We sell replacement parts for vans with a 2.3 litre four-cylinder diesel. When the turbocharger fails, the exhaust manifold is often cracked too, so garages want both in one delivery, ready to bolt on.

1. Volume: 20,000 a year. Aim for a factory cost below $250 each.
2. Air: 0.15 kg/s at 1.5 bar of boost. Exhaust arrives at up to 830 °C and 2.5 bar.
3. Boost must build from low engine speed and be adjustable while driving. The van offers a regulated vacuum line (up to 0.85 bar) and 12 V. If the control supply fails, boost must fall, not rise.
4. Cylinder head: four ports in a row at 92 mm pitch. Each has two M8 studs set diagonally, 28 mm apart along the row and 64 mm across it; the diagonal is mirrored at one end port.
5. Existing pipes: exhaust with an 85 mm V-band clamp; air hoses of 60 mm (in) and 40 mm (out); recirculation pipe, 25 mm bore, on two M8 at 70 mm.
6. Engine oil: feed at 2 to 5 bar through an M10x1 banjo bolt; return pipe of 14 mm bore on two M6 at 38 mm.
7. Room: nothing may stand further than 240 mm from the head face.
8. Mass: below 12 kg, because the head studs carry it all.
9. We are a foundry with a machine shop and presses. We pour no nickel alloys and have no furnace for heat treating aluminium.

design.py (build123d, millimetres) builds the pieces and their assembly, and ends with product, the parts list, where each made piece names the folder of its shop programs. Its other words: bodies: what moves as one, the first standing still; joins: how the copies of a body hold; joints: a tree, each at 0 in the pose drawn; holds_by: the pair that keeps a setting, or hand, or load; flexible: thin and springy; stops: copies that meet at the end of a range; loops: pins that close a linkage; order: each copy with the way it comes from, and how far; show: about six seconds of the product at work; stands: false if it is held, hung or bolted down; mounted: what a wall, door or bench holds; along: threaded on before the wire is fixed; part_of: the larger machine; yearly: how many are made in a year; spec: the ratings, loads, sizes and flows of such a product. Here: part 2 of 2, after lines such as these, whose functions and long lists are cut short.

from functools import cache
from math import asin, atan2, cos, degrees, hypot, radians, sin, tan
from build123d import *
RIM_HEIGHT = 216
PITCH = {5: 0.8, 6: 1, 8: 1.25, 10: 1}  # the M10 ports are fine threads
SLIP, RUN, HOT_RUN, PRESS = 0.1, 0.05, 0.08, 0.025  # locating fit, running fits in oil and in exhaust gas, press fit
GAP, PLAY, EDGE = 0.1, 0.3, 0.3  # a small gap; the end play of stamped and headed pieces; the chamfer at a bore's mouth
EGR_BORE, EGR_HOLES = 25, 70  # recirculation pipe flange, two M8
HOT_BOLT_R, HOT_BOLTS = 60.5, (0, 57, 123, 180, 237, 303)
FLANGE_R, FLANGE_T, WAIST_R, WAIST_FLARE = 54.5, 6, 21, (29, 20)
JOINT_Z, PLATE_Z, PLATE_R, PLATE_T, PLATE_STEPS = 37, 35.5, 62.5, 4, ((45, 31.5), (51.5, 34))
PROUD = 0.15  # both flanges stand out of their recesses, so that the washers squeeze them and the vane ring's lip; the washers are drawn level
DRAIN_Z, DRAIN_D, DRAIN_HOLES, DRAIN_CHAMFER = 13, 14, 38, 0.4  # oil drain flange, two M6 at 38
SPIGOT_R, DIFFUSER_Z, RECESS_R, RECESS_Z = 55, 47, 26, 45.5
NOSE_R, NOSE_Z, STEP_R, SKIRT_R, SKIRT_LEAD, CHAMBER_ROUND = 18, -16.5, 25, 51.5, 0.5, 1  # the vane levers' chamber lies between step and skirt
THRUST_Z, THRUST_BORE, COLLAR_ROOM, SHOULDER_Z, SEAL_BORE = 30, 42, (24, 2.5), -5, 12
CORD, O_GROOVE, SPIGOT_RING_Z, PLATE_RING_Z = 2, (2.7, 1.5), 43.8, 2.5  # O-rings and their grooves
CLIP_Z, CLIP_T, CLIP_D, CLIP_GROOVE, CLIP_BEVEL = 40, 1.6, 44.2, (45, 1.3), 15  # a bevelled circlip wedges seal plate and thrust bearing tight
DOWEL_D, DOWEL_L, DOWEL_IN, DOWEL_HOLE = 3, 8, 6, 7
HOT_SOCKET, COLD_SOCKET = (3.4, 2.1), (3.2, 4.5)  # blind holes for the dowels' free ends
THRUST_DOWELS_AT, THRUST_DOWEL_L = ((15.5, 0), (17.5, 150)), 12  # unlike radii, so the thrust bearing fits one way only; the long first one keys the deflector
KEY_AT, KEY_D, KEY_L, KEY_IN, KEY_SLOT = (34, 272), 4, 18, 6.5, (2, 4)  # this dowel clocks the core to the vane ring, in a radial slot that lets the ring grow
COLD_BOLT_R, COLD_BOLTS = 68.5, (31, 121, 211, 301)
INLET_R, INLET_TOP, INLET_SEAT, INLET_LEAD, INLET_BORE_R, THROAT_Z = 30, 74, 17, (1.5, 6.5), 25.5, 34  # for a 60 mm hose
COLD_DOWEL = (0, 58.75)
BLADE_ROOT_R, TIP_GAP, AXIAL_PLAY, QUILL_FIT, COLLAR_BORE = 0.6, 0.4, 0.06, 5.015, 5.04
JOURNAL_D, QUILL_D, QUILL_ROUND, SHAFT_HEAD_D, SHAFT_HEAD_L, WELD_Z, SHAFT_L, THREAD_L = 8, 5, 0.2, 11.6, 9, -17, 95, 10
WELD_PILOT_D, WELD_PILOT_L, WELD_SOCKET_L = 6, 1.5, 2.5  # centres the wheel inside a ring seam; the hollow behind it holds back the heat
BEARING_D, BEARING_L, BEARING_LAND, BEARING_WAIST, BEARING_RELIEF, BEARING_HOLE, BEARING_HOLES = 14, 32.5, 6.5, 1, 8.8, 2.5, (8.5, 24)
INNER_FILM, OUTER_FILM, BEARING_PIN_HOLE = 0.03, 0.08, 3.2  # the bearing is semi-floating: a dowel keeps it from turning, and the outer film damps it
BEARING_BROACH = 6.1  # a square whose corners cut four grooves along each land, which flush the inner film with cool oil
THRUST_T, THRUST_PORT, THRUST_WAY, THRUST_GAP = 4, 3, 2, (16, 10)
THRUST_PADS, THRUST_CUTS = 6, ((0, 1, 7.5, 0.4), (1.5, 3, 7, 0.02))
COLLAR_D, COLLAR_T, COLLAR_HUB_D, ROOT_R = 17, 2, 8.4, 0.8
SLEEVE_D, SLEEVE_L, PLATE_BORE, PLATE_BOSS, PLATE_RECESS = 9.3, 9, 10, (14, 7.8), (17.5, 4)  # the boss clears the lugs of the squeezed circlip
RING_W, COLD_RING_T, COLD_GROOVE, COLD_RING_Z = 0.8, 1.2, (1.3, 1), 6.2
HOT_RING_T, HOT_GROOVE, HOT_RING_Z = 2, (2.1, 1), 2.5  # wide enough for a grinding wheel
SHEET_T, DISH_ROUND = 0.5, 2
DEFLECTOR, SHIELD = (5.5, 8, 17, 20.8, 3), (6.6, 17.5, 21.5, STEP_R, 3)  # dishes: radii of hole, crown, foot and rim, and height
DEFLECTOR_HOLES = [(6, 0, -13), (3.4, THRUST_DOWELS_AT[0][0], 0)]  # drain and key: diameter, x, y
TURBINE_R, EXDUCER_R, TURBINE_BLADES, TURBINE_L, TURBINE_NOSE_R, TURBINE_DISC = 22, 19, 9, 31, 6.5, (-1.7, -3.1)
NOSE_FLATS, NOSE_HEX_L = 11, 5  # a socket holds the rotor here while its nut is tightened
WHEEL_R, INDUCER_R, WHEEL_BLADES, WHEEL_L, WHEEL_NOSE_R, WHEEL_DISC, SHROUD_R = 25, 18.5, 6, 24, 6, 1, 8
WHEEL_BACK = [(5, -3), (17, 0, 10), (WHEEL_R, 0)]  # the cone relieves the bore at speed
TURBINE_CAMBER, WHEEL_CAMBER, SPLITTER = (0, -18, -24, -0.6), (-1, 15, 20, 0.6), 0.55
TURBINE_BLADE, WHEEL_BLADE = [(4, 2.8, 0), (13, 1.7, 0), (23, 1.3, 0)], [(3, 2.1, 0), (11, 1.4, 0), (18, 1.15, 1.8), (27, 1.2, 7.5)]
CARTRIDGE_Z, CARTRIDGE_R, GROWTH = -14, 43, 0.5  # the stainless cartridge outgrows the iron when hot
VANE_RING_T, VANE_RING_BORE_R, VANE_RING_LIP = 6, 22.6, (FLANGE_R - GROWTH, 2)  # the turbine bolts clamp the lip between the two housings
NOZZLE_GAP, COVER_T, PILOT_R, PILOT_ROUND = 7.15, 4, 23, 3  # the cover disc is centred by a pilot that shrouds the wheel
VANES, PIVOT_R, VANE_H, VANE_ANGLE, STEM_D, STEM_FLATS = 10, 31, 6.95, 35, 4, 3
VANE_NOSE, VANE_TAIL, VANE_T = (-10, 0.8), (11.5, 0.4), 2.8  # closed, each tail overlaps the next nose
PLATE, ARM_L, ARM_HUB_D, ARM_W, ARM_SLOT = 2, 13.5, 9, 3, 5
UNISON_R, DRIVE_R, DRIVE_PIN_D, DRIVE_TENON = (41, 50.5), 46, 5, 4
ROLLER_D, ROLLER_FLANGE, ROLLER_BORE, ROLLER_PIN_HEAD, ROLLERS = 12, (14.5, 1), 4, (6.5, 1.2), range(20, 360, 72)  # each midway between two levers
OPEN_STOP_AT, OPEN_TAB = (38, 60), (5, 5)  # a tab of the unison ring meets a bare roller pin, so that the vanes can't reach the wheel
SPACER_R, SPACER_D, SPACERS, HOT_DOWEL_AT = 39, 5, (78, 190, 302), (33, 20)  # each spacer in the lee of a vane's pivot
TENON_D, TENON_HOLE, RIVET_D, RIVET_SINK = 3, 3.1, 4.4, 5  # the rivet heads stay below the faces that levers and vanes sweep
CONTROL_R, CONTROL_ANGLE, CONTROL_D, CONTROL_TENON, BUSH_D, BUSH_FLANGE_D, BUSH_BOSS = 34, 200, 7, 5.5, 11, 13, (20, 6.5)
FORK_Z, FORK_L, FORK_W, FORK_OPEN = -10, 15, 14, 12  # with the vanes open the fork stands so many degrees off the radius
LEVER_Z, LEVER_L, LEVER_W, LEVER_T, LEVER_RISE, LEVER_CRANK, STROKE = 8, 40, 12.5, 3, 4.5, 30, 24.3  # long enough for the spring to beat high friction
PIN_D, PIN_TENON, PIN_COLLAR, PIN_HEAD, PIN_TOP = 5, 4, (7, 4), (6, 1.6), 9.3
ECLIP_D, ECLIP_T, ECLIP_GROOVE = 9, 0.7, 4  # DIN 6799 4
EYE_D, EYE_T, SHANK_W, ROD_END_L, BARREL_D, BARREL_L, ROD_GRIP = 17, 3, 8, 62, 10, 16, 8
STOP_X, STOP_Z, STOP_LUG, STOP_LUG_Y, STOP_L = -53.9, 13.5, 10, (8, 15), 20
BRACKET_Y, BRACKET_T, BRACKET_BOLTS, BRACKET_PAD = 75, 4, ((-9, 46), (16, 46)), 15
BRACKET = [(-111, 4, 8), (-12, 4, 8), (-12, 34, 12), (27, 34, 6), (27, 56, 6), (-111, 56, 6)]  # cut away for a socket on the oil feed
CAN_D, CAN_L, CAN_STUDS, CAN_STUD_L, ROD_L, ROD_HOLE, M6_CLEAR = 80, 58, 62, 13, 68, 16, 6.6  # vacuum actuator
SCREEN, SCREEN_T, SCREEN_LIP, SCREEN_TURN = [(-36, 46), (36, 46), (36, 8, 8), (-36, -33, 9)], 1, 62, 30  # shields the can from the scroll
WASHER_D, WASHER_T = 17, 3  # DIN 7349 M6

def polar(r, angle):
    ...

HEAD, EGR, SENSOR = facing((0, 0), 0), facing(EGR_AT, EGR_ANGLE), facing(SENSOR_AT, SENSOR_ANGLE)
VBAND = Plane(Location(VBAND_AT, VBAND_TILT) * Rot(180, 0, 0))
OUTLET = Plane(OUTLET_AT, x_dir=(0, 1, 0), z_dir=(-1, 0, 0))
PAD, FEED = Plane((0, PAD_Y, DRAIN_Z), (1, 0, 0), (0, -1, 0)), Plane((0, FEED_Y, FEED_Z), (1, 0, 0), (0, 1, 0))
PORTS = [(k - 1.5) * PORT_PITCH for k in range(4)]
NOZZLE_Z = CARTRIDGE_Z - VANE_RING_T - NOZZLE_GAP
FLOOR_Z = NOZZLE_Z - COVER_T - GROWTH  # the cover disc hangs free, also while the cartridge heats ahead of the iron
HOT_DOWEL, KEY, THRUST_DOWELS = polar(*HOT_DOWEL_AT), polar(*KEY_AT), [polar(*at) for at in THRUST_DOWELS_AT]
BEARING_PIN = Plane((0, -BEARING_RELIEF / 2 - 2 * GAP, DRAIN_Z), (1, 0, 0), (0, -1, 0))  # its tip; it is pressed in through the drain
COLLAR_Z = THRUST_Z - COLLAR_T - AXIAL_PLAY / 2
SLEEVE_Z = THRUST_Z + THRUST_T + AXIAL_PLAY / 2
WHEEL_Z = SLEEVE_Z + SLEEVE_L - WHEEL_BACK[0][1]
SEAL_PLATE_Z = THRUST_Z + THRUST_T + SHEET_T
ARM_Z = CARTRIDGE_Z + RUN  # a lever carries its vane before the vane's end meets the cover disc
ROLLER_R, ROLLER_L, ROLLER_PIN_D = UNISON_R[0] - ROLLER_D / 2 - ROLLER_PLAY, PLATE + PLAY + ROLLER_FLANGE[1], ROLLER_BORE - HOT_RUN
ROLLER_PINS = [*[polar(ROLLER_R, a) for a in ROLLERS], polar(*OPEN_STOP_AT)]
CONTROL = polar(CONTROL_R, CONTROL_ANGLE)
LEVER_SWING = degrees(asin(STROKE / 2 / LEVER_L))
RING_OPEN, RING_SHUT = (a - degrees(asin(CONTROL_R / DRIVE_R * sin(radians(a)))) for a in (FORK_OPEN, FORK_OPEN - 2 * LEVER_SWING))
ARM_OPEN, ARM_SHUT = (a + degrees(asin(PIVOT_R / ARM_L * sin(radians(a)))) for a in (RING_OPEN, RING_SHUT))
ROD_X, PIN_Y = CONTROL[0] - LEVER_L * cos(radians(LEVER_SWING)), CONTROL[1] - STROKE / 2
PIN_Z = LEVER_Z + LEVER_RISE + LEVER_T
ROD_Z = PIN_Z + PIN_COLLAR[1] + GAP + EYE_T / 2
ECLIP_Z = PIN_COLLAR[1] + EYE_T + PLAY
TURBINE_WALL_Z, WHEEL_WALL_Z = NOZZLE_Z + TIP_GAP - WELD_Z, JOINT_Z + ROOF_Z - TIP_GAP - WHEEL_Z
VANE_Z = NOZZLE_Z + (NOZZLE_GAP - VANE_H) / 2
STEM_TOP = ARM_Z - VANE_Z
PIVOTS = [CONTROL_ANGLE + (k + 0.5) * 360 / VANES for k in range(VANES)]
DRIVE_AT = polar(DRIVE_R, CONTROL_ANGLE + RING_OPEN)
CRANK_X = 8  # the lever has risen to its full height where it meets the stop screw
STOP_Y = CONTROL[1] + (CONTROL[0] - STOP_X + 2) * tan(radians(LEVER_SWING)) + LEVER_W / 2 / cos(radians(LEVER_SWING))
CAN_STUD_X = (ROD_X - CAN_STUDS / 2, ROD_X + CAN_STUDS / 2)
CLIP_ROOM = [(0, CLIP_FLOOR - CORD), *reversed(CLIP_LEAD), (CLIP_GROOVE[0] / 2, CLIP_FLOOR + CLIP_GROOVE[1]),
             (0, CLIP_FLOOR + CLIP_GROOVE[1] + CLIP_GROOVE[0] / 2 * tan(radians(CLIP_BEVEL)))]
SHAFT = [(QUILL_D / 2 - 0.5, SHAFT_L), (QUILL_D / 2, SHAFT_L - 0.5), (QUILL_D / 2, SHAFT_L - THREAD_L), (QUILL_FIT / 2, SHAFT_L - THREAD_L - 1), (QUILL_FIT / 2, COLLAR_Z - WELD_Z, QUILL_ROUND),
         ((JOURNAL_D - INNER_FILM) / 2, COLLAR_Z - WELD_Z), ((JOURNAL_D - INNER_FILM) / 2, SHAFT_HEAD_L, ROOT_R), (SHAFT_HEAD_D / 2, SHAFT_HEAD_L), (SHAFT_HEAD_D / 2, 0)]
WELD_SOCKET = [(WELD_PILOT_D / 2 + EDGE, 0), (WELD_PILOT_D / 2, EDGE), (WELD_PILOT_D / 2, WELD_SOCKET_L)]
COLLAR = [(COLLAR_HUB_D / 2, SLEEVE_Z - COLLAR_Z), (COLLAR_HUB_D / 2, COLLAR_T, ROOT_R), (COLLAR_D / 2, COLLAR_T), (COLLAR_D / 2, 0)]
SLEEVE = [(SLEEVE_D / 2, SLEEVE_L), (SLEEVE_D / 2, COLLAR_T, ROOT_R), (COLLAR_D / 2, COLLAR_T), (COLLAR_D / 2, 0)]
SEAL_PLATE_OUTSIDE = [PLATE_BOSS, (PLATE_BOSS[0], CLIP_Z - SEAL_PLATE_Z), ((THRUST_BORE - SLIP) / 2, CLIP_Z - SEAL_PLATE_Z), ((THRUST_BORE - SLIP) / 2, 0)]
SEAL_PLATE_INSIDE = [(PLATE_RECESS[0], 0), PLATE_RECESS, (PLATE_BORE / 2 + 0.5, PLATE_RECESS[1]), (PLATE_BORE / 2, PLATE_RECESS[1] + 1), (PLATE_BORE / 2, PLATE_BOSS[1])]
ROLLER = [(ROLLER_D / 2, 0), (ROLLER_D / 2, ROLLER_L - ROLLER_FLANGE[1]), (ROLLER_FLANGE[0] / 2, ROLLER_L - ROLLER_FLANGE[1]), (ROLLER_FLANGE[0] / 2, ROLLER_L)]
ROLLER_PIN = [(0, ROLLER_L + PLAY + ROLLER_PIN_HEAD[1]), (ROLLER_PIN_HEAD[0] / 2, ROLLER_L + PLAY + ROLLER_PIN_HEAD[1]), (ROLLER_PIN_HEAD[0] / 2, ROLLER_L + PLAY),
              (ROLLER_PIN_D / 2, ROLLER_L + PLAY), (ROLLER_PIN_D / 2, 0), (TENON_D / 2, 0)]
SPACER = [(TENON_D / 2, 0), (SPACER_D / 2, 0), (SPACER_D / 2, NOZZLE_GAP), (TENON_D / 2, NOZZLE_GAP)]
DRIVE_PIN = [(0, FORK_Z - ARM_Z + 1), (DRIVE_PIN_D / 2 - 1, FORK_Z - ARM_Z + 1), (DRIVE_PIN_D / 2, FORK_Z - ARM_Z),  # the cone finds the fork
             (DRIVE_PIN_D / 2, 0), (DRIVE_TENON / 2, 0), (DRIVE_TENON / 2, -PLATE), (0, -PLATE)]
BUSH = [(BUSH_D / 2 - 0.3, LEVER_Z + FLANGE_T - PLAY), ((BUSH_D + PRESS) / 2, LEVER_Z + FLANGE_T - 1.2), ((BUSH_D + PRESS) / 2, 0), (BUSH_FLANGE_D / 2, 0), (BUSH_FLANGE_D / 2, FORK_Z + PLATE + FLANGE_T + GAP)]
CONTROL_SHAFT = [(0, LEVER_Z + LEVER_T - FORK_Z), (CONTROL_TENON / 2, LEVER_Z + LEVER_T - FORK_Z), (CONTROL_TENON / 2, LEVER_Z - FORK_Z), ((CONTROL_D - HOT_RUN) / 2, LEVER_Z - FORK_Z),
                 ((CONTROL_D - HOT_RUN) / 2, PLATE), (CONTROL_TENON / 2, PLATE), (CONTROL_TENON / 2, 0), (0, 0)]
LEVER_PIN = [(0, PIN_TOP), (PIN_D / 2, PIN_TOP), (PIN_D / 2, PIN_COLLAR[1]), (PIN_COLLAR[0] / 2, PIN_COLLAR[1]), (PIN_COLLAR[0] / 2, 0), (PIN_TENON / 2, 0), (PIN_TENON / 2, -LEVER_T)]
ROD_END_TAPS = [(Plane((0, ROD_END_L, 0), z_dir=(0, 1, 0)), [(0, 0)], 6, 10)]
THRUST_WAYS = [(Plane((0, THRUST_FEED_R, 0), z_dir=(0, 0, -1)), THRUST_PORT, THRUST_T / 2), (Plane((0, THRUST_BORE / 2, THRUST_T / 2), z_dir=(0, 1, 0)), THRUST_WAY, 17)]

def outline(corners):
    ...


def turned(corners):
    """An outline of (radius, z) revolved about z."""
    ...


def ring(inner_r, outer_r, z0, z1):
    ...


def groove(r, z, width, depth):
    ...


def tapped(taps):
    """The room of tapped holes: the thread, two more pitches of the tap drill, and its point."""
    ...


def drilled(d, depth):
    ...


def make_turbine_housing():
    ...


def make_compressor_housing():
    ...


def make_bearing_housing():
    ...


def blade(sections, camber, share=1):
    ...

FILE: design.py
def make_turbine_wheel(stock=0):
    back, face = TURBINE_DISC
    tip_r, wall_z, pilot_r = TURBINE_R + stock, TURBINE_WALL_Z - stock, WELD_PILOT_D / 2 + stock
    with BuildPart() as part:
        add(turned([(0, 2), (30, 2), (30, face), (TURBINE_NOSE_R, face, 14), (TURBINE_NOSE_R, -TURBINE_L - stock), (0, -TURBINE_L - stock)]))
        with PolarLocations(0, TURBINE_BLADES, 180 / TURBINE_BLADES):
            add(blade(TURBINE_BLADE, TURBINE_CAMBER))
        fillet(part.edges(Select.NEW), BLADE_ROOT_R)
        add(turned([(0, WELD_PILOT_L), (pilot_r, WELD_PILOT_L), (pilot_r, stock), (SHAFT_HEAD_D / 2, stock), (SHAFT_HEAD_D / 2, back, 0.6), (tip_r, back), (tip_r, -40), (0, -40)]), mode=Mode.INTERSECT)
        add(turned([(30, wall_z), (EXDUCER_R + stock, wall_z, PILOT_ROUND + TIP_GAP - stock), (EXDUCER_R + stock, -40), (30, -40)]), mode=Mode.SUBTRACT)
        with BuildSketch(Plane.XY.offset(NOSE_HEX_L - TURBINE_L)):
            Circle(NOSE_FLATS)
            RegularPolygon(NOSE_FLATS / 2, 6, major_radius=False, mode=Mode.SUBTRACT)
        extrude(amount=-2 * NOSE_HEX_L, mode=Mode.SUBTRACT)
    return part.part


def make_compressor_wheel(stock=0):
    wall_z, bore_r = WHEEL_WALL_Z + stock, 0 if stock else QUILL_D / 2
    back = [(r + stock, z - stock, *radius) for r, z, *radius in WHEEL_BACK]
    with BuildPart() as part:
        add(turned([(0, -5), (30, -5), (30, WHEEL_DISC), (WHEEL_NOSE_R, WHEEL_DISC, 17), (WHEEL_NOSE_R, WHEEL_L + stock), (0, WHEEL_L + stock)]))
        for share, start in ((1, 20), (SPLITTER, 20 + 180 / WHEEL_BLADES)):
            with PolarLocations(0, WHEEL_BLADES, start):
                add(blade(WHEEL_BLADE, WHEEL_CAMBER, share))
            fillet(part.edges(Select.NEW), BLADE_ROOT_R)
        add(turned([(bore_r, back[0][1]), *back, (WHEEL_R + stock, 30), (bore_r, 30)]), mode=Mode.INTERSECT)
        add(turned([(30, wall_z), (INDUCER_R + stock, wall_z, SHROUD_R + TIP_GAP - stock), (INDUCER_R + stock, 30), (30, 30)]), mode=Mode.SUBTRACT)
    return part.part


def make_shaft():
    with BuildPart() as part:
        add(turned([(0, SHAFT_L), *SHAFT, *WELD_SOCKET, (0, WELD_SOCKET_L)]))
        add(groove(SHAFT_HEAD_D / 2, HOT_RING_Z, *HOT_GROOVE), mode=Mode.SUBTRACT)
    return part.part


def make_journal_bearing():
    r = (BEARING_D - OUTER_FILM) / 2
    end = [(JOURNAL_D / 2, EDGE), (JOURNAL_D / 2 + EDGE, 0), (r - 0.5, 0), (r, 0.5)]
    with BuildPart() as part:
        add(turned(end + [(x, BEARING_L - z) for x, z in end[::-1]]))
        add([groove(r, BEARING_LAND, BEARING_L - 2 * BEARING_LAND, BEARING_WAIST), ring(0, BEARING_RELIEF / 2, BEARING_LAND, BEARING_L - BEARING_LAND)], mode=Mode.SUBTRACT)
        with BuildSketch(Plane.XZ), Locations(*[(0, z) for z in BEARING_HOLES]):
            Circle(BEARING_HOLE / 2)
        extrude(amount=r, both=True, mode=Mode.SUBTRACT)
        with BuildSketch(Plane.XZ), Locations((0, DRAIN_Z - SHOULDER_Z)):
            Circle(BEARING_PIN_HOLE / 2)
        extrude(amount=r, mode=Mode.SUBTRACT)
        with BuildSketch():
            Rectangle(BEARING_BROACH, BEARING_BROACH)
        extrude(amount=BEARING_L, mode=Mode.SUBTRACT)
    return part.part


def thrust_outline():
    with BuildSketch() as sketch:
        with Locations(Rot(0, 0, -90)):
            Circle(THRUST_BORE / 2 - SLIP)
        with Locations((0, -THRUST_BORE / 2)):
            RectangleRounded(THRUST_GAP[0], 2 * THRUST_GAP[1], 3, mode=Mode.SUBTRACT)
        fillet(sketch.vertices().group_by(Axis.Y)[0], 1.5)
        Circle(COLLAR_HUB_D / 2 + ROOT_R, mode=Mode.SUBTRACT)
        with Locations(*THRUST_DOWELS):
            Circle(DOWEL_D / 2 + SLIP, mode=Mode.SUBTRACT)
    return sketch.sketch


def make_thrust_bearing():
    with BuildPart() as part:
        extrude(thrust_outline(), THRUST_T)
        add([face * drilled(d, depth) for face, d, depth in THRUST_WAYS], mode=Mode.SUBTRACT)
        for beside, width, reach, depth in THRUST_CUTS:
            with BuildSketch(Plane.XY, Plane.XY.offset(THRUST_T)), PolarLocations(0, THRUST_PADS), Locations((reach - 2, beside)):
                SlotCenterToCenter(4, width)
            extrude(amount=depth, both=True, mode=Mode.SUBTRACT)
    return part.part


def make_thrust_collar():
    return turned([(COLLAR_BORE / 2, COLLAR[0][1]), *COLLAR, (COLLAR_BORE / 2 + EDGE, 0), (COLLAR_BORE / 2, EDGE)])


def make_flinger_sleeve():
    with BuildPart() as part:
        add(turned([(COLLAR_BORE / 2, SLEEVE_L), *SLEEVE, (COLLAR_BORE / 2, 0)]))
        add(groove(SLEEVE_D / 2, COLD_RING_Z, *COLD_GROOVE), mode=Mode.SUBTRACT)
    return part.part


def make_seal_plate():
    with BuildPart() as part:
        add(turned(SEAL_PLATE_OUTSIDE + SEAL_PLATE_INSIDE))
        add(groove(THRUST_BORE / 2, PLATE_RING_Z - O_GROOVE[0] / 2, *O_GROOVE), mode=Mode.SUBTRACT)
    return part.part


def dish_faces(hole, crown, foot, rim, high):
    """The lower and the upper face of a pressed dish, from the hole outward."""
    shift = SHEET_T * tan(atan2(high, foot - crown) / 2)
    lower = [(hole, high), (crown, high, DISH_ROUND), (foot, 0, DISH_ROUND + SHEET_T), (rim, 0)]
    upper = [(hole, high + SHEET_T), (crown + shift, high + SHEET_T, DISH_ROUND + SHEET_T), (foot + shift, SHEET_T, DISH_ROUND), (rim, SHEET_T)]
    return lower, upper


def make_heat_shield():
    lower, upper = dish_faces(*SHIELD)
    return turned(lower + upper[::-1])


def make_oil_deflector():
    lower, upper = dish_faces(*DEFLECTOR)
    with BuildPart() as part:
        add(turned(lower + upper[::-1]))
        for d, x, y in DEFLECTOR_HOLES:
            with Locations((x, y)):
                Hole(d / 2)
    return part.part


def make_vane_ring():
    lip_r, lip_t = VANE_RING_LIP
    with BuildPart() as part:
        add(turned([(VANE_RING_BORE_R, 0), (lip_r, 0), (lip_r, -lip_t), (CARTRIDGE_R, -lip_t), (CARTRIDGE_R, -VANE_RING_T), (VANE_RING_BORE_R, -VANE_RING_T)]))
        add(ring(0, STEP_R + PLAY, -SHEET_T, 0), mode=Mode.SUBTRACT)  # takes the heat shield's rim
        with Locations(*[polar(PIVOT_R, a) for a in PIVOTS]):
            Hole(STEM_D / 2)
        with Locations(*[polar(SPACER_R, a) for a in SPACERS], *[Pos(*at, -VANE_RING_T) * Rot(180, 0, 0) for at in ROLLER_PINS]):
            CounterSinkHole(TENON_HOLE / 2, RIVET_SINK / 2, counter_sink_angle=90)
        with BuildSketch(), Locations(KEY):
            SlotCenterToCenter(KEY_SLOT[0], KEY_D + RUN, rotation=KEY_AT[1])
        extrude(amount=-KEY_SLOT[1], mode=Mode.SUBTRACT)
    return part.part


def make_cover_disc():
    with BuildPart() as part:
        add(ring(PILOT_R + SLIP / 2, CARTRIDGE_R, 0, COVER_T))
        with Locations(*[Pos(*polar(SPACER_R, a)) * Rot(180, 0, 0) for a in SPACERS]):
            CounterSinkHole(TENON_HOLE / 2, RIVET_SINK / 2, counter_sink_angle=90)
        add(Pos(*HOT_DOWEL) * Rot(180, 0, 0) * drilled(*HOT_SOCKET), mode=Mode.SUBTRACT)
    return part.part


def rivet(face_z, way):
    """The corners of a tenon's end, upset into the countersink of a face."""
    return [(r, face_z - way * (RIVET_SINK - d) / 2) for r, d in ((TENON_D / 2, TENON_D), (RIVET_D / 2, RIVET_D), (0, RIVET_D))]


def make_spacer():
    """Riveted into the cover disc and the vane ring."""
    return turned([*reversed(rivet(-COVER_T, -1)), *SPACER, *rivet(NOZZLE_GAP + VANE_RING_T, 1)])


def make_vane(stock=0):
    (nose_x, nose_r), (tail_x, tail_r) = VANE_NOSE, VANE_TAIL
    with BuildPart() as part:
        with BuildSketch(Plane.XY.offset(-stock)):
            with BuildLine():
                for side in (1, -1):
                    ThreePointArc((nose_x, side * nose_r), (0, side * VANE_T / 2), (tail_x, side * tail_r))
                ThreePointArc((nose_x, nose_r), (nose_x - 0.85 * nose_r, 0), (nose_x, -nose_r))
                ThreePointArc((tail_x, tail_r), (tail_x + 0.8 * tail_r, 0), (tail_x, -tail_r))
            make_face()
        extrude(amount=VANE_H + stock)
        add(ring(0, (STEM_D - HOT_RUN) / 2 + stock, VANE_H, STEM_TOP + PLATE))
        with Locations((0, 0, STEM_TOP + PLATE)), GridLocations(0, STEM_FLATS + 2, 1, 2):
            Box(2 * STEM_D, 2, 2 * PLATE, mode=Mode.SUBTRACT)
    return part.part


def make_vane_lever():
    with BuildPart() as part:
        with BuildSketch() as sketch:
            Circle(ARM_HUB_D / 2)
            with Locations(Pos(ARM_L, 0) * Rot(0, 0, 180)):
                Circle((ARM_SLOT - SLIP) / 2)
            Rectangle(ARM_L, ARM_W, align=(Align.MIN, Align.CENTER))
            fillet(sketch.vertices(), 2)
        extrude(amount=PLATE)
        with BuildSketch():
            Circle((STEM_D + SLIP) / 2)
            Rectangle(2 * STEM_D, STEM_FLATS + SLIP, rotation=90 + VANE_ANGLE, mode=Mode.INTERSECT)
        extrude(amount=PLATE, mode=Mode.SUBTRACT)
    return part.part


def make_unison_ring():
    inner, outer = UNISON_R
    with BuildPart() as part:
        with BuildSketch() as sketch:
            Circle(outer)
            with Locations(Rot(0, 0, 180 / VANES)):
                Circle(inner, mode=Mode.SUBTRACT)
            with PolarLocations(inner, VANES, 180 / VANES):
                SlotCenterToCenter(2 * (PIVOT_R + ARM_L + PLAY - inner), ARM_SLOT, mode=Mode.SUBTRACT)
            with Locations(Rot(0, 0, OPEN_STOP_AT[1] - CONTROL_ANGLE - RING_OPEN) * Pos(inner, -ROLLER_PIN_D / 2)):
                Rectangle(2 * OPEN_TAB[0], OPEN_TAB[1], align=(Align.CENTER, Align.MAX))
            fillet([v for v in sketch.vertices() if hypot(v.X, v.Y) < inner + 0.01], 1)
            with Locations((DRIVE_R, 0)):
                Circle((DRIVE_TENON + SLIP) / 2, mode=Mode.SUBTRACT)
        extrude(amount=PLATE)
    return part.part


def make_drive_pin():
    return turned(DRIVE_PIN)

def make_roller():
    return turned([(ROLLER_BORE / 2, 0), *ROLLER, (ROLLER_BORE / 2, ROLLER_L)])


def make_roller_pin():
    """Riveted into the vane ring."""
    return turned([*ROLLER_PIN, *rivet(-VANE_RING_T, -1)])


def make_fork():
    with BuildPart() as part:
        with BuildSketch() as sketch:
            Circle(FORK_W / 2)
            Rectangle(FORK_L, FORK_W, align=(Align.MIN, Align.CENTER))
            with Locations((FORK_L, 0)):
                SlotCenterToCenter(2 * (FORK_L - DRIVE_R + CONTROL_R + 0.5), DRIVE_PIN_D + SLIP, mode=Mode.SUBTRACT)
            fillet(sketch.vertices().group_by(Axis.X)[-1], 1.2)
            Circle((CONTROL_TENON + SLIP) / 2, mode=Mode.SUBTRACT)
        extrude(amount=PLATE)
    return part.part


def make_adjusting_shaft():
    return turned(CONTROL_SHAFT)


def make_bush():
    return turned([(CONTROL_D / 2, BUSH[0][1]), *BUSH, (CONTROL_D / 2, BUSH[-1][1])])


def make_outer_lever():
    run, shift = LEVER_RISE / tan(radians(LEVER_CRANK)), LEVER_T * tan(radians(LEVER_CRANK / 2))
    x0, x1, end = CRANK_X, CRANK_X + run, LEVER_L + LEVER_W
    with BuildPart() as part:
        with BuildSketch(Plane.XZ):
            add(outline([(-LEVER_W, 0), (x0, 0, 2 * LEVER_T), (x1, LEVER_RISE, LEVER_T), (end, LEVER_RISE), (end, LEVER_RISE + LEVER_T),
                         (x1 - shift, LEVER_RISE + LEVER_T, 2 * LEVER_T), (x0 - shift, LEVER_T, LEVER_T), (-LEVER_W, LEVER_T)]))
        extrude(amount=LEVER_W, both=True)
        with BuildSketch():
            with Locations((LEVER_L / 2, 0)):
                SlotCenterToCenter(LEVER_L, LEVER_W)
            Circle((CONTROL_TENON + SLIP) / 2, mode=Mode.SUBTRACT)
            with Locations((LEVER_L, 0)):
                Circle((PIN_TENON + SLIP) / 2, mode=Mode.SUBTRACT)
        extrude(amount=LEVER_RISE + LEVER_T, mode=Mode.INTERSECT)
    return part.part


def make_lever_pin():
    """Riveted under the outer lever."""
    head_d, head_t = PIN_HEAD
    with BuildPart() as part:
        add(turned([*LEVER_PIN, (head_d / 2, -LEVER_T), (head_d / 2, -LEVER_T - head_t, 0.8), (0, -LEVER_T - head_t)]))
        add(groove(PIN_D / 2, ECLIP_Z, ECLIP_T + RUN, (PIN_D - ECLIP_GROOVE) / 2), mode=Mode.SUBTRACT)
    return part.part


def make_rod_end(drilled_out=True):
    with BuildPart() as part:
        with BuildSketch() as sketch:
            with Locations(Rot(0, 0, 90)):
                Circle(EYE_D / 2)
            Rectangle(SHANK_W, ROD_END_L - BARREL_L / 2, align=(Align.CENTER, Align.MIN))
            fillet(sketch.vertices().group_by(Axis.Y)[0], EYE_D)
        extrude(amount=EYE_T / 2, both=True)
        fillet(part.edges().filter_by(Plane.XY), 1)
        add(Plane((0, ROD_END_L - BARREL_L, 0), z_dir=(0, 1, 0)) * turned([(0, -0.5), (BARREL_D / 2, 0, 2), (BARREL_D / 2, BARREL_L), (0, BARREL_L)]))
        Hole((PIN_D + SLIP) / 2)
        if drilled_out:
            add(tapped(ROD_END_TAPS), mode=Mode.SUBTRACT)
    return part.part


def make_actuator_bracket():
    with BuildPart() as part:
        with BuildSketch():
            add(outline(BRACKET))
            with Locations(*BRACKET_BOLTS, *[(x, ROD_Z) for x in CAN_STUD_X]):
                Circle(M6_CLEAR / 2, mode=Mode.SUBTRACT)
            with Locations((ROD_X, ROD_Z)):
                Circle(ROD_HOLE / 2, mode=Mode.SUBTRACT)
        extrude(amount=BRACKET_T)
    return part.part


def screen_outline(corners):
    with BuildSketch() as sketch:
        add(outline(corners))
        Circle(ROD_HOLE / 2, mode=Mode.SUBTRACT)
        with PolarLocations(CAN_STUDS / 2, 2, SCREEN_TURN):
            Circle(M6_CLEAR / 2, mode=Mode.SUBTRACT)
    return sketch.sketch


def make_actuator_shield():
    t, (half, fold) = SCREEN_T, SCREEN[1]
    with BuildPart() as part:
        with BuildSketch(Plane.YZ):
            add(outline([(-fold, 0), (fold, 0, 3 * t), (fold, SCREEN_LIP), (fold - t, SCREEN_LIP), (fold - t, t, 2 * t), (-fold, t)]))
        extrude(amount=half, both=True)
        fillet(part.edges().filter_by(Axis.Y).group_by(Axis.Z)[-1], SCREEN[2][2])
        extrude(screen_outline(SCREEN), SCREEN_LIP, dir=(0, 0, 1), mode=Mode.INTERSECT)
    return part.part


def make_actuator_can():
    r, seam = CAN_D / 2, CAN_L / 2
    with BuildPart() as part:
        add(turned([(0, 0), (r - 1, 0, 3), (r, seam - 2), (r + 2, seam - 2, 1), (r + 2, seam + 2, 1), (r, seam + 2), (r - 2, CAN_L, 8), (2.5, CAN_L), (2.5, CAN_L + 14), (0, CAN_L + 14)]))
        add([ring(0, 3 + GAP, 0, 2), ring(0, 4, 2, CAN_L - 4)], mode=Mode.SUBTRACT)  # the rod swivels in a short guide
        with GridLocations(CAN_STUDS, 0, 2, 1):
            add(ring(0, 3, -CAN_STUD_L, 0))
    return part.part


def make_rod(d, length):
    """Dowel, set screw or the actuator's rod."""
    with BuildPart() as part:
        Cylinder(d / 2, length, align=(Align.CENTER, Align.CENTER, Align.MIN))
        chamfer(part.edges().filter_by(GeomType.CIRCLE), d / 10)
    return part.part


def make_stop_screw():
    with BuildPart() as part:
        add(Pos(0, 0, -STOP_L) * make_rod(5, STOP_L))
        with BuildSketch():
            RegularPolygon(1.25, 6, major_radius=False)
        extrude(amount=-3, mode=Mode.SUBTRACT)
    return part.part


def hexagon(flats, high, bore):
    with BuildPart() as part:
        with BuildSketch():
            RegularPolygon(flats / 2, 6, major_radius=False)
        extrude(amount=high)
        add(turned([(bore / 2, 0), (0.48 * flats, 0), (0.6 * flats, 0.07 * flats), (0.6 * flats, high - 0.07 * flats), (0.48 * flats, high), (bore / 2, high)]), mode=Mode.INTERSECT)
    return part.part


def make_bolt(length):
    with BuildPart() as part:
        add(hexagon(10, 4, 0))
        add(Pos(0, 0, -length) * make_rod(6, length + 1))
    return part.part


def make_shaft_nut():
    with BuildPart() as part:
        add(hexagon(8, 6.2, QUILL_D))
        add(turned([(QUILL_D / 2, 0), (5.9, 0), (5.9, 1), (QUILL_D / 2, 2.2)]))
    return part.part


def make_o_ring(groove_r):
    with BuildPart() as part:
        Torus(groove_r + CORD / 2, CORD / 2)
    return part.part


def make_split_ring(outer_d, width, thickness, gap):
    """Seal ring or clip, as it sits sprung in its place."""
    with BuildPart() as part:
        add(ring(outer_d / 2 - width, outer_d / 2, 0, thickness))
        Box(outer_d, gap, 3 * thickness, align=(Align.MIN, Align.CENTER, Align.CENTER), mode=Mode.SUBTRACT)
    return part.part


def make_circlip():
    with BuildPart() as part:
        add(make_split_ring(CLIP_D, 4, CLIP_T, 14))
        with Locations(*[polar(CLIP_D / 2 - 3.5, a) for a in (26, -26)]):
            add(ring(0, 2.8, 0, CLIP_T))
            Hole(1.25)
        add(Pos(0, 0, -CLIP_Z) * turned(CLIP_ROOM), mode=Mode.INTERSECT)
    return part.part


if __name__ == "__main__":
    def place(x=0, y=0, z=0, turn=0):
        return Location((x, y, RIM_HEIGHT + z), (0, 0, turn))

    down, to_back, to_front = Rot(180, 0, 0), Rot(-90, 0, 0), Rot(90, 0, 0)
    vane, vane_lever, spacer, roller, roller_pin = make_vane(), make_vane_lever(), make_spacer(), make_roller(), make_roller_pin()
    short_bolt, long_bolt, lock_nut, washer = make_bolt(12), make_bolt(16), hexagon(10, 6, 6), ring(3.2, WASHER_D / 2, 0, WASHER_T)
    dowel = make_rod(DOWEL_D, DOWEL_L)
    assembly = Compound(children=[
        place() * make_turbine_housing(),  # Turbine housing-1
        place() * make_bearing_housing(),  # Bearing housing-1
        place(z=JOINT_Z) * make_compressor_housing(),  # Compressor housing-1
        place(z=WELD_Z) * make_turbine_wheel(),  # Turbine wheel-1
        place(z=WELD_Z) * make_shaft(),  # Shaft-1
        place(z=WHEEL_Z) * make_compressor_wheel(),  # Compressor wheel-1
        place(z=WHEEL_Z + WHEEL_L) * make_shaft_nut(),  # Shaft nut-1
        place(z=SHOULDER_Z) * make_journal_bearing(),  # Journal bearing-1
        place(z=COLLAR_Z) * make_thrust_collar(),  # Thrust collar-1
        place(z=THRUST_Z) * make_thrust_bearing(),  # Thrust bearing-1
        place(z=SLEEVE_Z) * make_flinger_sleeve(),  # Flinger sleeve-1
        place(z=THRUST_Z + THRUST_T) * make_oil_deflector(),  # Oil deflector-1
        place(z=SEAL_PLATE_Z) * make_seal_plate(),  # Seal plate-1
        place(z=SEAL_PLATE_Z + PLATE_RING_Z) * make_o_ring(THRUST_BORE / 2 - O_GROOVE[1]),  # Plate O-ring-1
        place(z=CLIP_Z) * make_circlip(),  # Circlip-1
        place(z=SPIGOT_RING_Z) * make_o_ring(SPIGOT_R - O_GROOVE[1]),  # Housing O-ring-1
        place(z=WELD_Z + HOT_RING_Z + RUN) * make_split_ring(SEAL_BORE, RING_W, HOT_RING_T, 0.2),  # Turbine seal ring-1
        place(z=SLEEVE_Z + COLD_RING_Z + RUN) * make_split_ring(PLATE_BORE, RING_W, COLD_RING_T, 0.2),  # Compressor seal ring-1
        place(z=CARTRIDGE_Z) * down * make_heat_shield(),  # Heat shield-1
        place(z=CARTRIDGE_Z) * make_vane_ring(),  # Vane ring-1
        place(z=NOZZLE_Z - COVER_T) * make_cover_disc(),  # Cover disc-1
        *[place(*polar(SPACER_R, a), NOZZLE_Z) * spacer for a in SPACERS],  # Spacer
        *[place(*polar(PIVOT_R, a), VANE_Z, a + ARM_OPEN + 90 + VANE_ANGLE) * vane for a in PIVOTS],  # Vane
        *[place(*polar(PIVOT_R, a), ARM_Z, a + ARM_OPEN) * vane_lever for a in PIVOTS],  # Vane lever
        place(0, 0, ARM_Z, CONTROL_ANGLE + RING_OPEN) * make_unison_ring(),  # Unison ring-1
        place(*DRIVE_AT, ARM_Z + PLATE) * make_drive_pin(),  # Drive pin-1
        *[place(*polar(ROLLER_R, a), CARTRIDGE_Z) * roller for a in ROLLERS],  # Roller
        *[place(*at, CARTRIDGE_Z) * roller_pin for at in ROLLER_PINS],  # Roller pin
        place(*CONTROL, -FLANGE_T) * make_bush(),  # Bush-1
        place(*CONTROL, FORK_Z) * make_adjusting_shaft(),  # Adjusting shaft-1
        place(*CONTROL, FORK_Z, CONTROL_ANGLE + FORK_OPEN) * make_fork(),  # Fork-1
        place(*CONTROL, LEVER_Z, 180 + LEVER_SWING) * make_outer_lever(),  # Outer lever-1
        place(ROD_X, PIN_Y, PIN_Z) * make_lever_pin(),  # Lever pin-1
        place(ROD_X, PIN_Y, PIN_Z + ECLIP_Z, 90) * make_split_ring(ECLIP_D, (ECLIP_D - ECLIP_GROOVE) / 2, ECLIP_T, 3.3),  # E-clip-1
        place(ROD_X, PIN_Y, ROD_Z) * make_rod_end(),  # Rod end-1
        place(STOP_X, STOP_Y + STOP_L, STOP_Z) * to_back * make_stop_screw(),  # Stop screw-1
        place(STOP_X, STOP_LUG_Y[1], STOP_Z) * to_back * hexagon(8, 4.7, 5),  # Stop nut-1
        place(y=BRACKET_Y + BRACKET_T) * to_front * make_actuator_bracket(),  # Actuator bracket-1
        place(ROD_X, BRACKET_Y - SCREEN_T, ROD_Z) * to_back * Rot(0, 0, -SCREEN_TURN) * make_actuator_shield(),  # Actuator shield-1
        place(ROD_X, BRACKET_Y + BRACKET_T, ROD_Z) * to_back * make_actuator_can(),  # Actuator can-1
        place(ROD_X, PIN_Y + ROD_END_L - ROD_GRIP, ROD_Z) * to_back * make_rod(6, ROD_L),  # Actuator rod-1
        place(ROD_X, PIN_Y + ROD_END_L, ROD_Z) * to_back * hexagon(10, 5.2, 6),  # Rod nut-1
        *[place(x, BRACKET_Y - SCREEN_T, ROD_Z) * to_front * lock_nut for x in CAN_STUD_X],  # Actuator nut
        *[place(x, BRACKET_Y + BRACKET_T, z) * to_back * long_bolt for x, z in BRACKET_BOLTS],  # Bracket bolt
        *[place(*polar(HOT_BOLT_R, a), PROUD) * washer for a in HOT_BOLTS],  # Turbine washer
        *[place(*polar(HOT_BOLT_R, a), PROUD + WASHER_T, 20) * short_bolt for a in HOT_BOLTS],  # Turbine bolt
        *[place(*polar(COLD_BOLT_R, a), JOINT_Z - PROUD) * down * washer for a in COLD_BOLTS],  # Compressor washer
        *[place(*polar(COLD_BOLT_R, a), JOINT_Z - PROUD - WASHER_T) * down * long_bolt for a in COLD_BOLTS],  # Compressor bolt
        place(*THRUST_DOWELS[1], THRUST_Z - DOWEL_IN) * dowel,  # Dowel-1
        place(*HOT_DOWEL, FLOOR_Z - DOWEL_IN) * dowel,  # Dowel-2
        place(*COLD_DOWEL, JOINT_Z) * dowel,  # Dowel-3
        place() * BEARING_PIN.location * dowel,  # Dowel-4
        place(*THRUST_DOWELS[0], THRUST_Z - DOWEL_IN) * make_rod(DOWEL_D, THRUST_DOWEL_L),  # Thrust dowel-1
        place(*KEY, KEY_IN - FLANGE_T) * down * make_rod(KEY_D, KEY_L),  # Cartridge dowel-1
    ])


def copies(name, count):
    return [f"{name}-{k + 1}" for k in range(count)]


def point(x, y, z):
    return [x, y, RIM_HEIGHT + z]


def metal_lock_nut(standard, d, high):
    return {"bought": f"all-metal lock nut {standard} M{d}", "material": "bolt steel 23MnB4", "finish": "zinc steel",
            "threads": [{"male": False, "d": d, "pitch": PITCH[d], "from": [0, 0, 0], "to": [0, 0, high]}]}


def grooved_pin(d, length):
    return {"bought": f"grooved pin ISO 8741 {d}x{length} A1", "material": "stainless steel 303", "finish": "stainless steel"}


def put(names, way, travel):
    return {"put": [names] if isinstance(names, str) else names, "from": way, "travel": travel}


def group(name, first, *steps):
    return {"group": name, "steps": [{"put": [first]}, *steps]}


UP, DOWN, BACK, FRONT = [0, 0, 1], [0, 0, -1], [0, 1, 0], [0, -1, 0]
MADE = {
    "Turbine housing": ("ductile iron", "#8f8b85 cast iron"),  # silicon-molybdenum grade
    "Bearing housing": ("cast iron", "steel"),
    "Compressor housing": ("aluminium A356", "aluminium"),
    "Shaft": ("alloy steel 42CrMo4", "steel"),
    "Journal bearing": ("phosphor bronze", "bronze"),
    "Thrust collar": ("alloy steel 42CrMo4", "steel"),
    "Thrust bearing": ("sintered bronze", "bronze"),
    "Flinger sleeve": ("alloy steel 42CrMo4", "steel"),
    "Oil deflector": ("steel DC01", "steel"),
    "Seal plate": ("free-cutting steel 11SMnPb30", "steel"),
    "Heat shield": ("stainless steel 304", "stainless steel"),
    "Vane ring": ("stainless steel 316", "chrome"),
    "Cover disc": ("stainless steel 316", "chrome"),
    "Spacer": ("stainless steel 304", "stainless steel"),
    "Vane": ("stainless steel 316", "stainless steel"),
    "Vane lever": ("stainless steel 304", "stainless steel"),
    "Unison ring": ("stainless steel 304", "chrome"),
    "Drive pin": ("stainless steel 304", "chrome"),
    "Roller": ("stainless steel 304", "chrome"),
    "Roller pin": ("stainless steel 304", "stainless steel"),
    "Bush": ("stainless steel 420", "stainless steel"),
    "Adjusting shaft": ("stainless steel 304", "stainless steel"),
    "Fork": ("stainless steel 304", "stainless steel"),
    "Outer lever": ("stainless steel 304", "stainless steel"),
    "Lever pin": ("stainless steel 304", "stainless steel"),
    "Rod end": ("alloy steel 42CrMo4", "blackened steel"),
    "Actuator bracket": ("mild steel S235", "zinc steel"),
    "Actuator shield": ("stainless steel 430", "stainless steel"),
}
# The actuator has 1.7 more stroke than is used, so that the two stops end the travel. Its force is that of a 70 mm diaphragm at 0.85 bar of vacuum, less its spring's 190 N with the vanes closed
ACTUATOR = "vacuum actuator 80 mm, 137 N, spring return 130 to 190 N, 26 mm stroke, swivelling stainless M6 rod"

pieces = {name: {"folder": name.lower().replace(" ", "_"), "material": material, "finish": finish} for name, (material, finish) in MADE.items()}

pieces["Bearing housing"]["inside"] = "blackened steel"
pieces["Rod end"]["threads"] = [{"male": False, "d": 6, "pitch": 1, "from": [0, ROD_END_L, 0], "to": [0, ROD_END_L - ROD_END_TAPS[0][3], 0]}]
pieces["Spacer"]["set"] = pieces["Roller pin"]["set"] = pieces["Lever pin"]["set"] = True

product = {
    "name": "Variable-geometry turbocharger with exhaust manifold",
    "yearly": 20000,
    "part_of": "diesel engine",
    "stands": False,
    "mounted": ["Turbine housing-1"],
    "pieces": {
        **pieces,
        "Turbine wheel": {"bought": "turbine wheel to drawing, investment cast in nickel alloy 713C", "material": "nickel alloy 713C", "finish": "stainless steel", "grams": 100},
        "Compressor wheel": {"bought": "compressor wheel to drawing, cast in aluminium 354, heat treated to T61", "material": "aluminium 354", "finish": "aluminium", "grams": 32},
        "Shaft nut": metal_lock_nut("DIN 6927", 5, 6.2),  # flanged; the rotor turns anticlockwise, seen from the inlet, so a right-hand thread tightens
        "Plate O-ring": {"bought": "ORING 39x2 FKM", "material": "rubber FKM"},
        "Housing O-ring": {"bought": "ORING 107x2 FKM", "material": "rubber FKM"},
        "Circlip": {"bought": "bevelled circlip for bores 42x1.6", "material": "spring steel", "finish": "blackened steel", "flexible": True},
        "Turbine seal ring": {"bought": "piston ring 12x2", "material": "spring steel", "finish": "steel", "flexible": True},
        "Compressor seal ring": {"bought": "piston ring 10x1.2", "material": "spring steel", "finish": "steel", "flexible": True},
        "E-clip": {"bought": "DIN6799 4"},
        "Stop screw": {"bought": "ISO4026 M5x20"},
        "Stop nut": {"bought": "ISO4032 M5"},
        "Actuator can": {"bought": ACTUATOR, "material": "steel DC01", "finish": "zinc steel", "grams": 270,
                         "threads": [{"male": True, "d": 6, "pitch": 1, "from": [x - ROD_X, 0, 0], "to": [x - ROD_X, 0, -CAN_STUD_L]} for x in CAN_STUD_X]},
        "Actuator rod": {"bought": ACTUATOR, "material": "stainless steel 304", "finish": "stainless steel",
                         "threads": [{"male": True, "d": 6, "pitch": 1, "from": [0, 0, 3 * ROD_GRIP], "to": [0, 0, 0]}]},
        "Rod nut": {"bought": "ISO4032 M6"},
        "Actuator nut": metal_lock_nut("DIN 980", 6, 6),
        "Bracket bolt": {"bought": "ISO4017 M6x16"},  # with a locking coat to DIN 267-27
        "Turbine bolt": {"bought": "ISO4017 M6x12", "finish": "stainless steel"},  # heat-resisting A286, which keeps its preload
        "Compressor bolt": {"bought": "ISO4017 M6x16"},  # with a locking coat to DIN 267-27
        "Turbine washer": {"bought": "thick washer DIN 7349 M6, heat-resisting A286, aged", "material": "stainless steel 304", "finish": "stainless steel"},
        "Compressor washer": {"bought": "thick washer DIN 7349 M6", "material": "steel C45", "finish": "zinc steel"},
        "Dowel": grooved_pin(DOWEL_D, DOWEL_L),
        "Thrust dowel": grooved_pin(DOWEL_D, THRUST_DOWEL_L),
        "Cartridge dowel": grooved_pin(KEY_D, KEY_L),
    },
    "bodies": {
        "frame": ["Turbine housing-1"],
        "rotor": ["Shaft-1", "Turbine wheel-1", "Thrust collar-1", "Flinger sleeve-1", "Compressor wheel-1", "Shaft nut-1"],
        "rod": ["Actuator rod-1", "Rod nut-1", "Rod end-1"],
        "lever": ["Adjusting shaft-1", "Fork-1", "Outer lever-1", "Lever pin-1", "E-clip-1"],
        "unison": ["Unison ring-1", "Drive pin-1"],
        **{f"vane {k}": [f"Vane-{k}", f"Vane lever-{k}"] for k in range(1, VANES + 1)},
    },
    "joins": [
        ["Turbine wheel-1", "Shaft-1", "weld"],  # an electron-beam ring seam round the pilot
        ["Fork-1", "Adjusting shaft-1", "weld"],  # this and the next three are TIG plug welds, made in jigs
        ["Outer lever-1", "Adjusting shaft-1", "weld"],
        ["Drive pin-1", "Unison ring-1", "weld"],
        *[[lever, vane, "weld"] for lever, vane in zip(copies("Vane lever", VANES), copies("Vane", VANES))],
        ["Lever pin-1", "Outer lever-1", "stake"],
        *[[spacer, plate, "stake"] for spacer in copies("Spacer", 3) for plate in ("Vane ring-1", "Cover disc-1")],
        ["Compressor wheel-1", "Shaft-1", "press"],  # a light fit that only centres the wheel; the nut's clamp carries the torque
        ["Bush-1", "Bearing housing-1", "press"],  # gas presses it onto its flange, and fork and lever keep it captive
        *[[pin, "Vane ring-1", "stake"] for pin in copies("Roller pin", len(ROLLER_PINS))],
        *[[dowel, "Bearing housing-1", "press"] for dowel in ("Dowel-1", "Dowel-3", "Dowel-4", "Thrust dowel-1", "Cartridge dowel-1")],
        ["Dowel-2", "Turbine housing-1", "press"],
        ["Circlip-1", "Bearing housing-1", "snap"],  # it springs out into its groove, where the bevel wedges it
    ],
    "joints": [
        {"name": "rotor", "type": "hinge", "on": "frame", "moves": "rotor", "at": point(0, 0, DRAIN_Z), "axis": UP},
        {"name": "actuator", "type": "turn-slide", "on": "frame", "moves": "rod", "at": point(ROD_X, BRACKET_Y + BRACKET_T, ROD_Z), "axis": BACK, "about": UP, "range": [0, STROKE],
         "holds_by": "load"},  # vacuum against the unit's spring, which opens the vanes
        {"name": "lever", "type": "hinge", "on": "frame", "moves": "lever", "at": point(*CONTROL, 0), "axis": DOWN, "range": [0, 2 * LEVER_SWING]},
        {"name": "unison", "type": "hinge", "on": "frame", "moves": "unison", "at": point(0, 0, ARM_Z), "axis": DOWN, "range": [0, RING_OPEN - RING_SHUT]},
        *[{"name": f"vane {k}", "type": "hinge", "on": "frame", "moves": f"vane {k}", "at": point(*polar(PIVOT_R, a), CARTRIDGE_Z), "axis": DOWN, "range": [0, ARM_OPEN - ARM_SHUT]}
          for k, a in enumerate(PIVOTS, 1)],
    ],
    "stops": [{"joint": "actuator.slide", "at": 0, "between": ["Unison ring-1", "Roller pin-6"]}, {"joint": "actuator.slide", "at": STROKE, "between": ["Outer lever-1", "Stop screw-1"]}],
    "loops": [
        {"between": ["rod", "lever"], "at": point(ROD_X, PIN_Y, ROD_Z), "axis": UP},
        {"type": "slot", "between": ["lever", "unison"], "at": point(*DRIVE_AT, FORK_Z + PLATE / 2), "axis": UP, "along": [*polar(1, CONTROL_ANGLE + FORK_OPEN), 0]},
        *[{"type": "slot", "between": ["unison", f"vane {k}"], "at": point(*(Vector(*polar(PIVOT_R, a), ARM_Z + PLATE / 2) + Vector(polar(ARM_L, a + ARM_OPEN)))),
           "axis": UP, "along": [*polar(1, a + RING_OPEN), 0]} for k, a in enumerate(PIVOTS, 1)],
    ],
    "order": [
        group("fork", "Adjusting shaft-1", put("Fork-1", DOWN, 5)),
        group("lever", "Outer lever-1", put("Lever pin-1", UP, 10)),
        group("rotor", "Shaft-1", put("Turbine wheel-1", DOWN, 5), put("Turbine seal ring-1", UP, 100)),
        group("sleeve", "Flinger sleeve-1", put("Compressor seal ring-1", UP, 10)),
        group("seal plate", "Seal plate-1", put("Plate O-ring-1", UP, 15)),
        group("core", "Bearing housing-1", put("Bush-1", DOWN, 30), put("@fork", DOWN, 35), {"put": ["@lever"], "path": [[0, 0, 4], [-45, 0, 0]]},
              put(["Dowel-1", "Dowel-3", "Thrust dowel-1"], UP, 30), put("Cartridge dowel-1", DOWN, 20), put("Journal bearing-1", UP, 60), put("Dowel-4", FRONT, 45),
              put("Thrust collar-1", UP, 25), put("Thrust bearing-1", UP, 25), put("@sleeve", UP, 20),
              put("Oil deflector-1", UP, 20), put("@seal plate", UP, 20), put("Circlip-1", UP, 15), put("Heat shield-1", DOWN, 10), put("@rotor", DOWN, 100),
              put("Compressor wheel-1", UP, 35), {**put("Shaft nut-1", UP, 10), "then": "balance the core at speed on oil, by cuts at the nut and the turbine's nose"},
              put("Housing O-ring-1", UP, 40)),
        group("unison", "Unison ring-1", put("Drive pin-1", UP, 5)),
        group("cartridge", "Vane ring-1", put(copies("Spacer", 3), DOWN, 20), put(copies("Vane", VANES), DOWN, 12), put(copies("Vane lever", VANES), UP, 5),
              put("@unison", UP, 5), put(copies("Roller", len(ROLLERS)), UP, 10), put(copies("Roller pin", len(ROLLER_PINS)), UP, 15), put("Cover disc-1", DOWN, 10)),
        {"put": ["Turbine housing-1"]},
        put("Dowel-2", UP, 180),
        put("@cartridge", UP, 180),
        put("@core", UP, 190),
        *[put(f"Turbine washer-{k}", [*polar(1, a + 45 * (0 < a < 90)), 0], 25) for k, a in enumerate(HOT_BOLTS, 1)],
        *[{"put": [f"Turbine bolt-{k}"], "path": [[0, 0, 17], [*polar(25, a + 45 * (0 < a < 90)), 0]]} for k, a in enumerate(HOT_BOLTS, 1)],
        put("Stop screw-1", BACK, 70),
        put("Stop nut-1", BACK, 70),
        {"put": ["Compressor housing-1"], "path": [[0, 0, 42], [0, -150, 0]]},
        *[{"put": [f"Compressor {name}-{k}"], "path": [[0, 0, -drop], [*polar(30, a - 45 * (a < 90)), 0]]} for k, a in enumerate(COLD_BOLTS, 1) for name, drop in (("washer", 1), ("bolt", 17))],
        group("actuator", "Actuator bracket-1", put(["Actuator can-1", "Actuator rod-1"], BACK, 50), put("Actuator shield-1", FRONT, 70), put(copies("Actuator nut", 2), FRONT, 15),
              put("Rod nut-1", FRONT, 20), put("Rod end-1", FRONT, 15)),
        {"put": ["@actuator"], "path": [[0, 0, 6], [0, 110, 0]]},
        put(copies("Bracket bolt", 2), BACK, 20),
        put("E-clip-1", FRONT, 50),
    ],
    "spec": {  # 0.15 kg/s of air at 1.5 bar of boost and 170,000 rpm
        "grams": 10000,
        "mates": [["Bearing housing-1", f"holes {DRAIN_HOLES}"], ["Bearing housing-1", "M10x1"], ["Turbine housing-1", f"holes {EGR_HOLES}"]],
        "work": [{"drive": "actuator.slide", "by": "fluid", "out": "vane 1", "travel": 31, "newtons": 1000, "rated": 137}],
        "loads": [{"in": "Compressor housing-1", "bar": 1.5}, {"in": "Turbine housing-1", "bar": 2.5}, {"joint": "rotor", "newton_metres": 1}],
        "hot": {"Turbine housing-1": 830},  # that is the gas; the iron runs cooler, and oil cools the bearing housing
        "flows": [{"of": "exhaust gas", "bar": 2.5, "in": point(*HEAD.from_local_coords((PORTS[-1], 0, -20))), "out": point(*VBAND.offset(-20).origin)},
                  {"of": "air", "bar": 1.5, "in": point(0, 0, JOINT_Z + INLET_TOP - 3), "out": point(*OUTLET.offset(-3).origin + (0, 0, JOINT_Z))},
                  {"of": "oil", "bar": 4, "in": point(*FEED.offset(-3).origin), "out": point(*PAD.offset(-3).origin)}],
    },
    "show": [{"move": {"rotor": 720}, "seconds": 1.5, "steady": True}, {"move": {"rotor": 2160, "actuator.slide": STROKE}, "seconds": 2.5, "steady": True},
             {"move": {"rotor": 3240, "actuator.slide": 0}, "seconds": 2, "steady": True}],
}
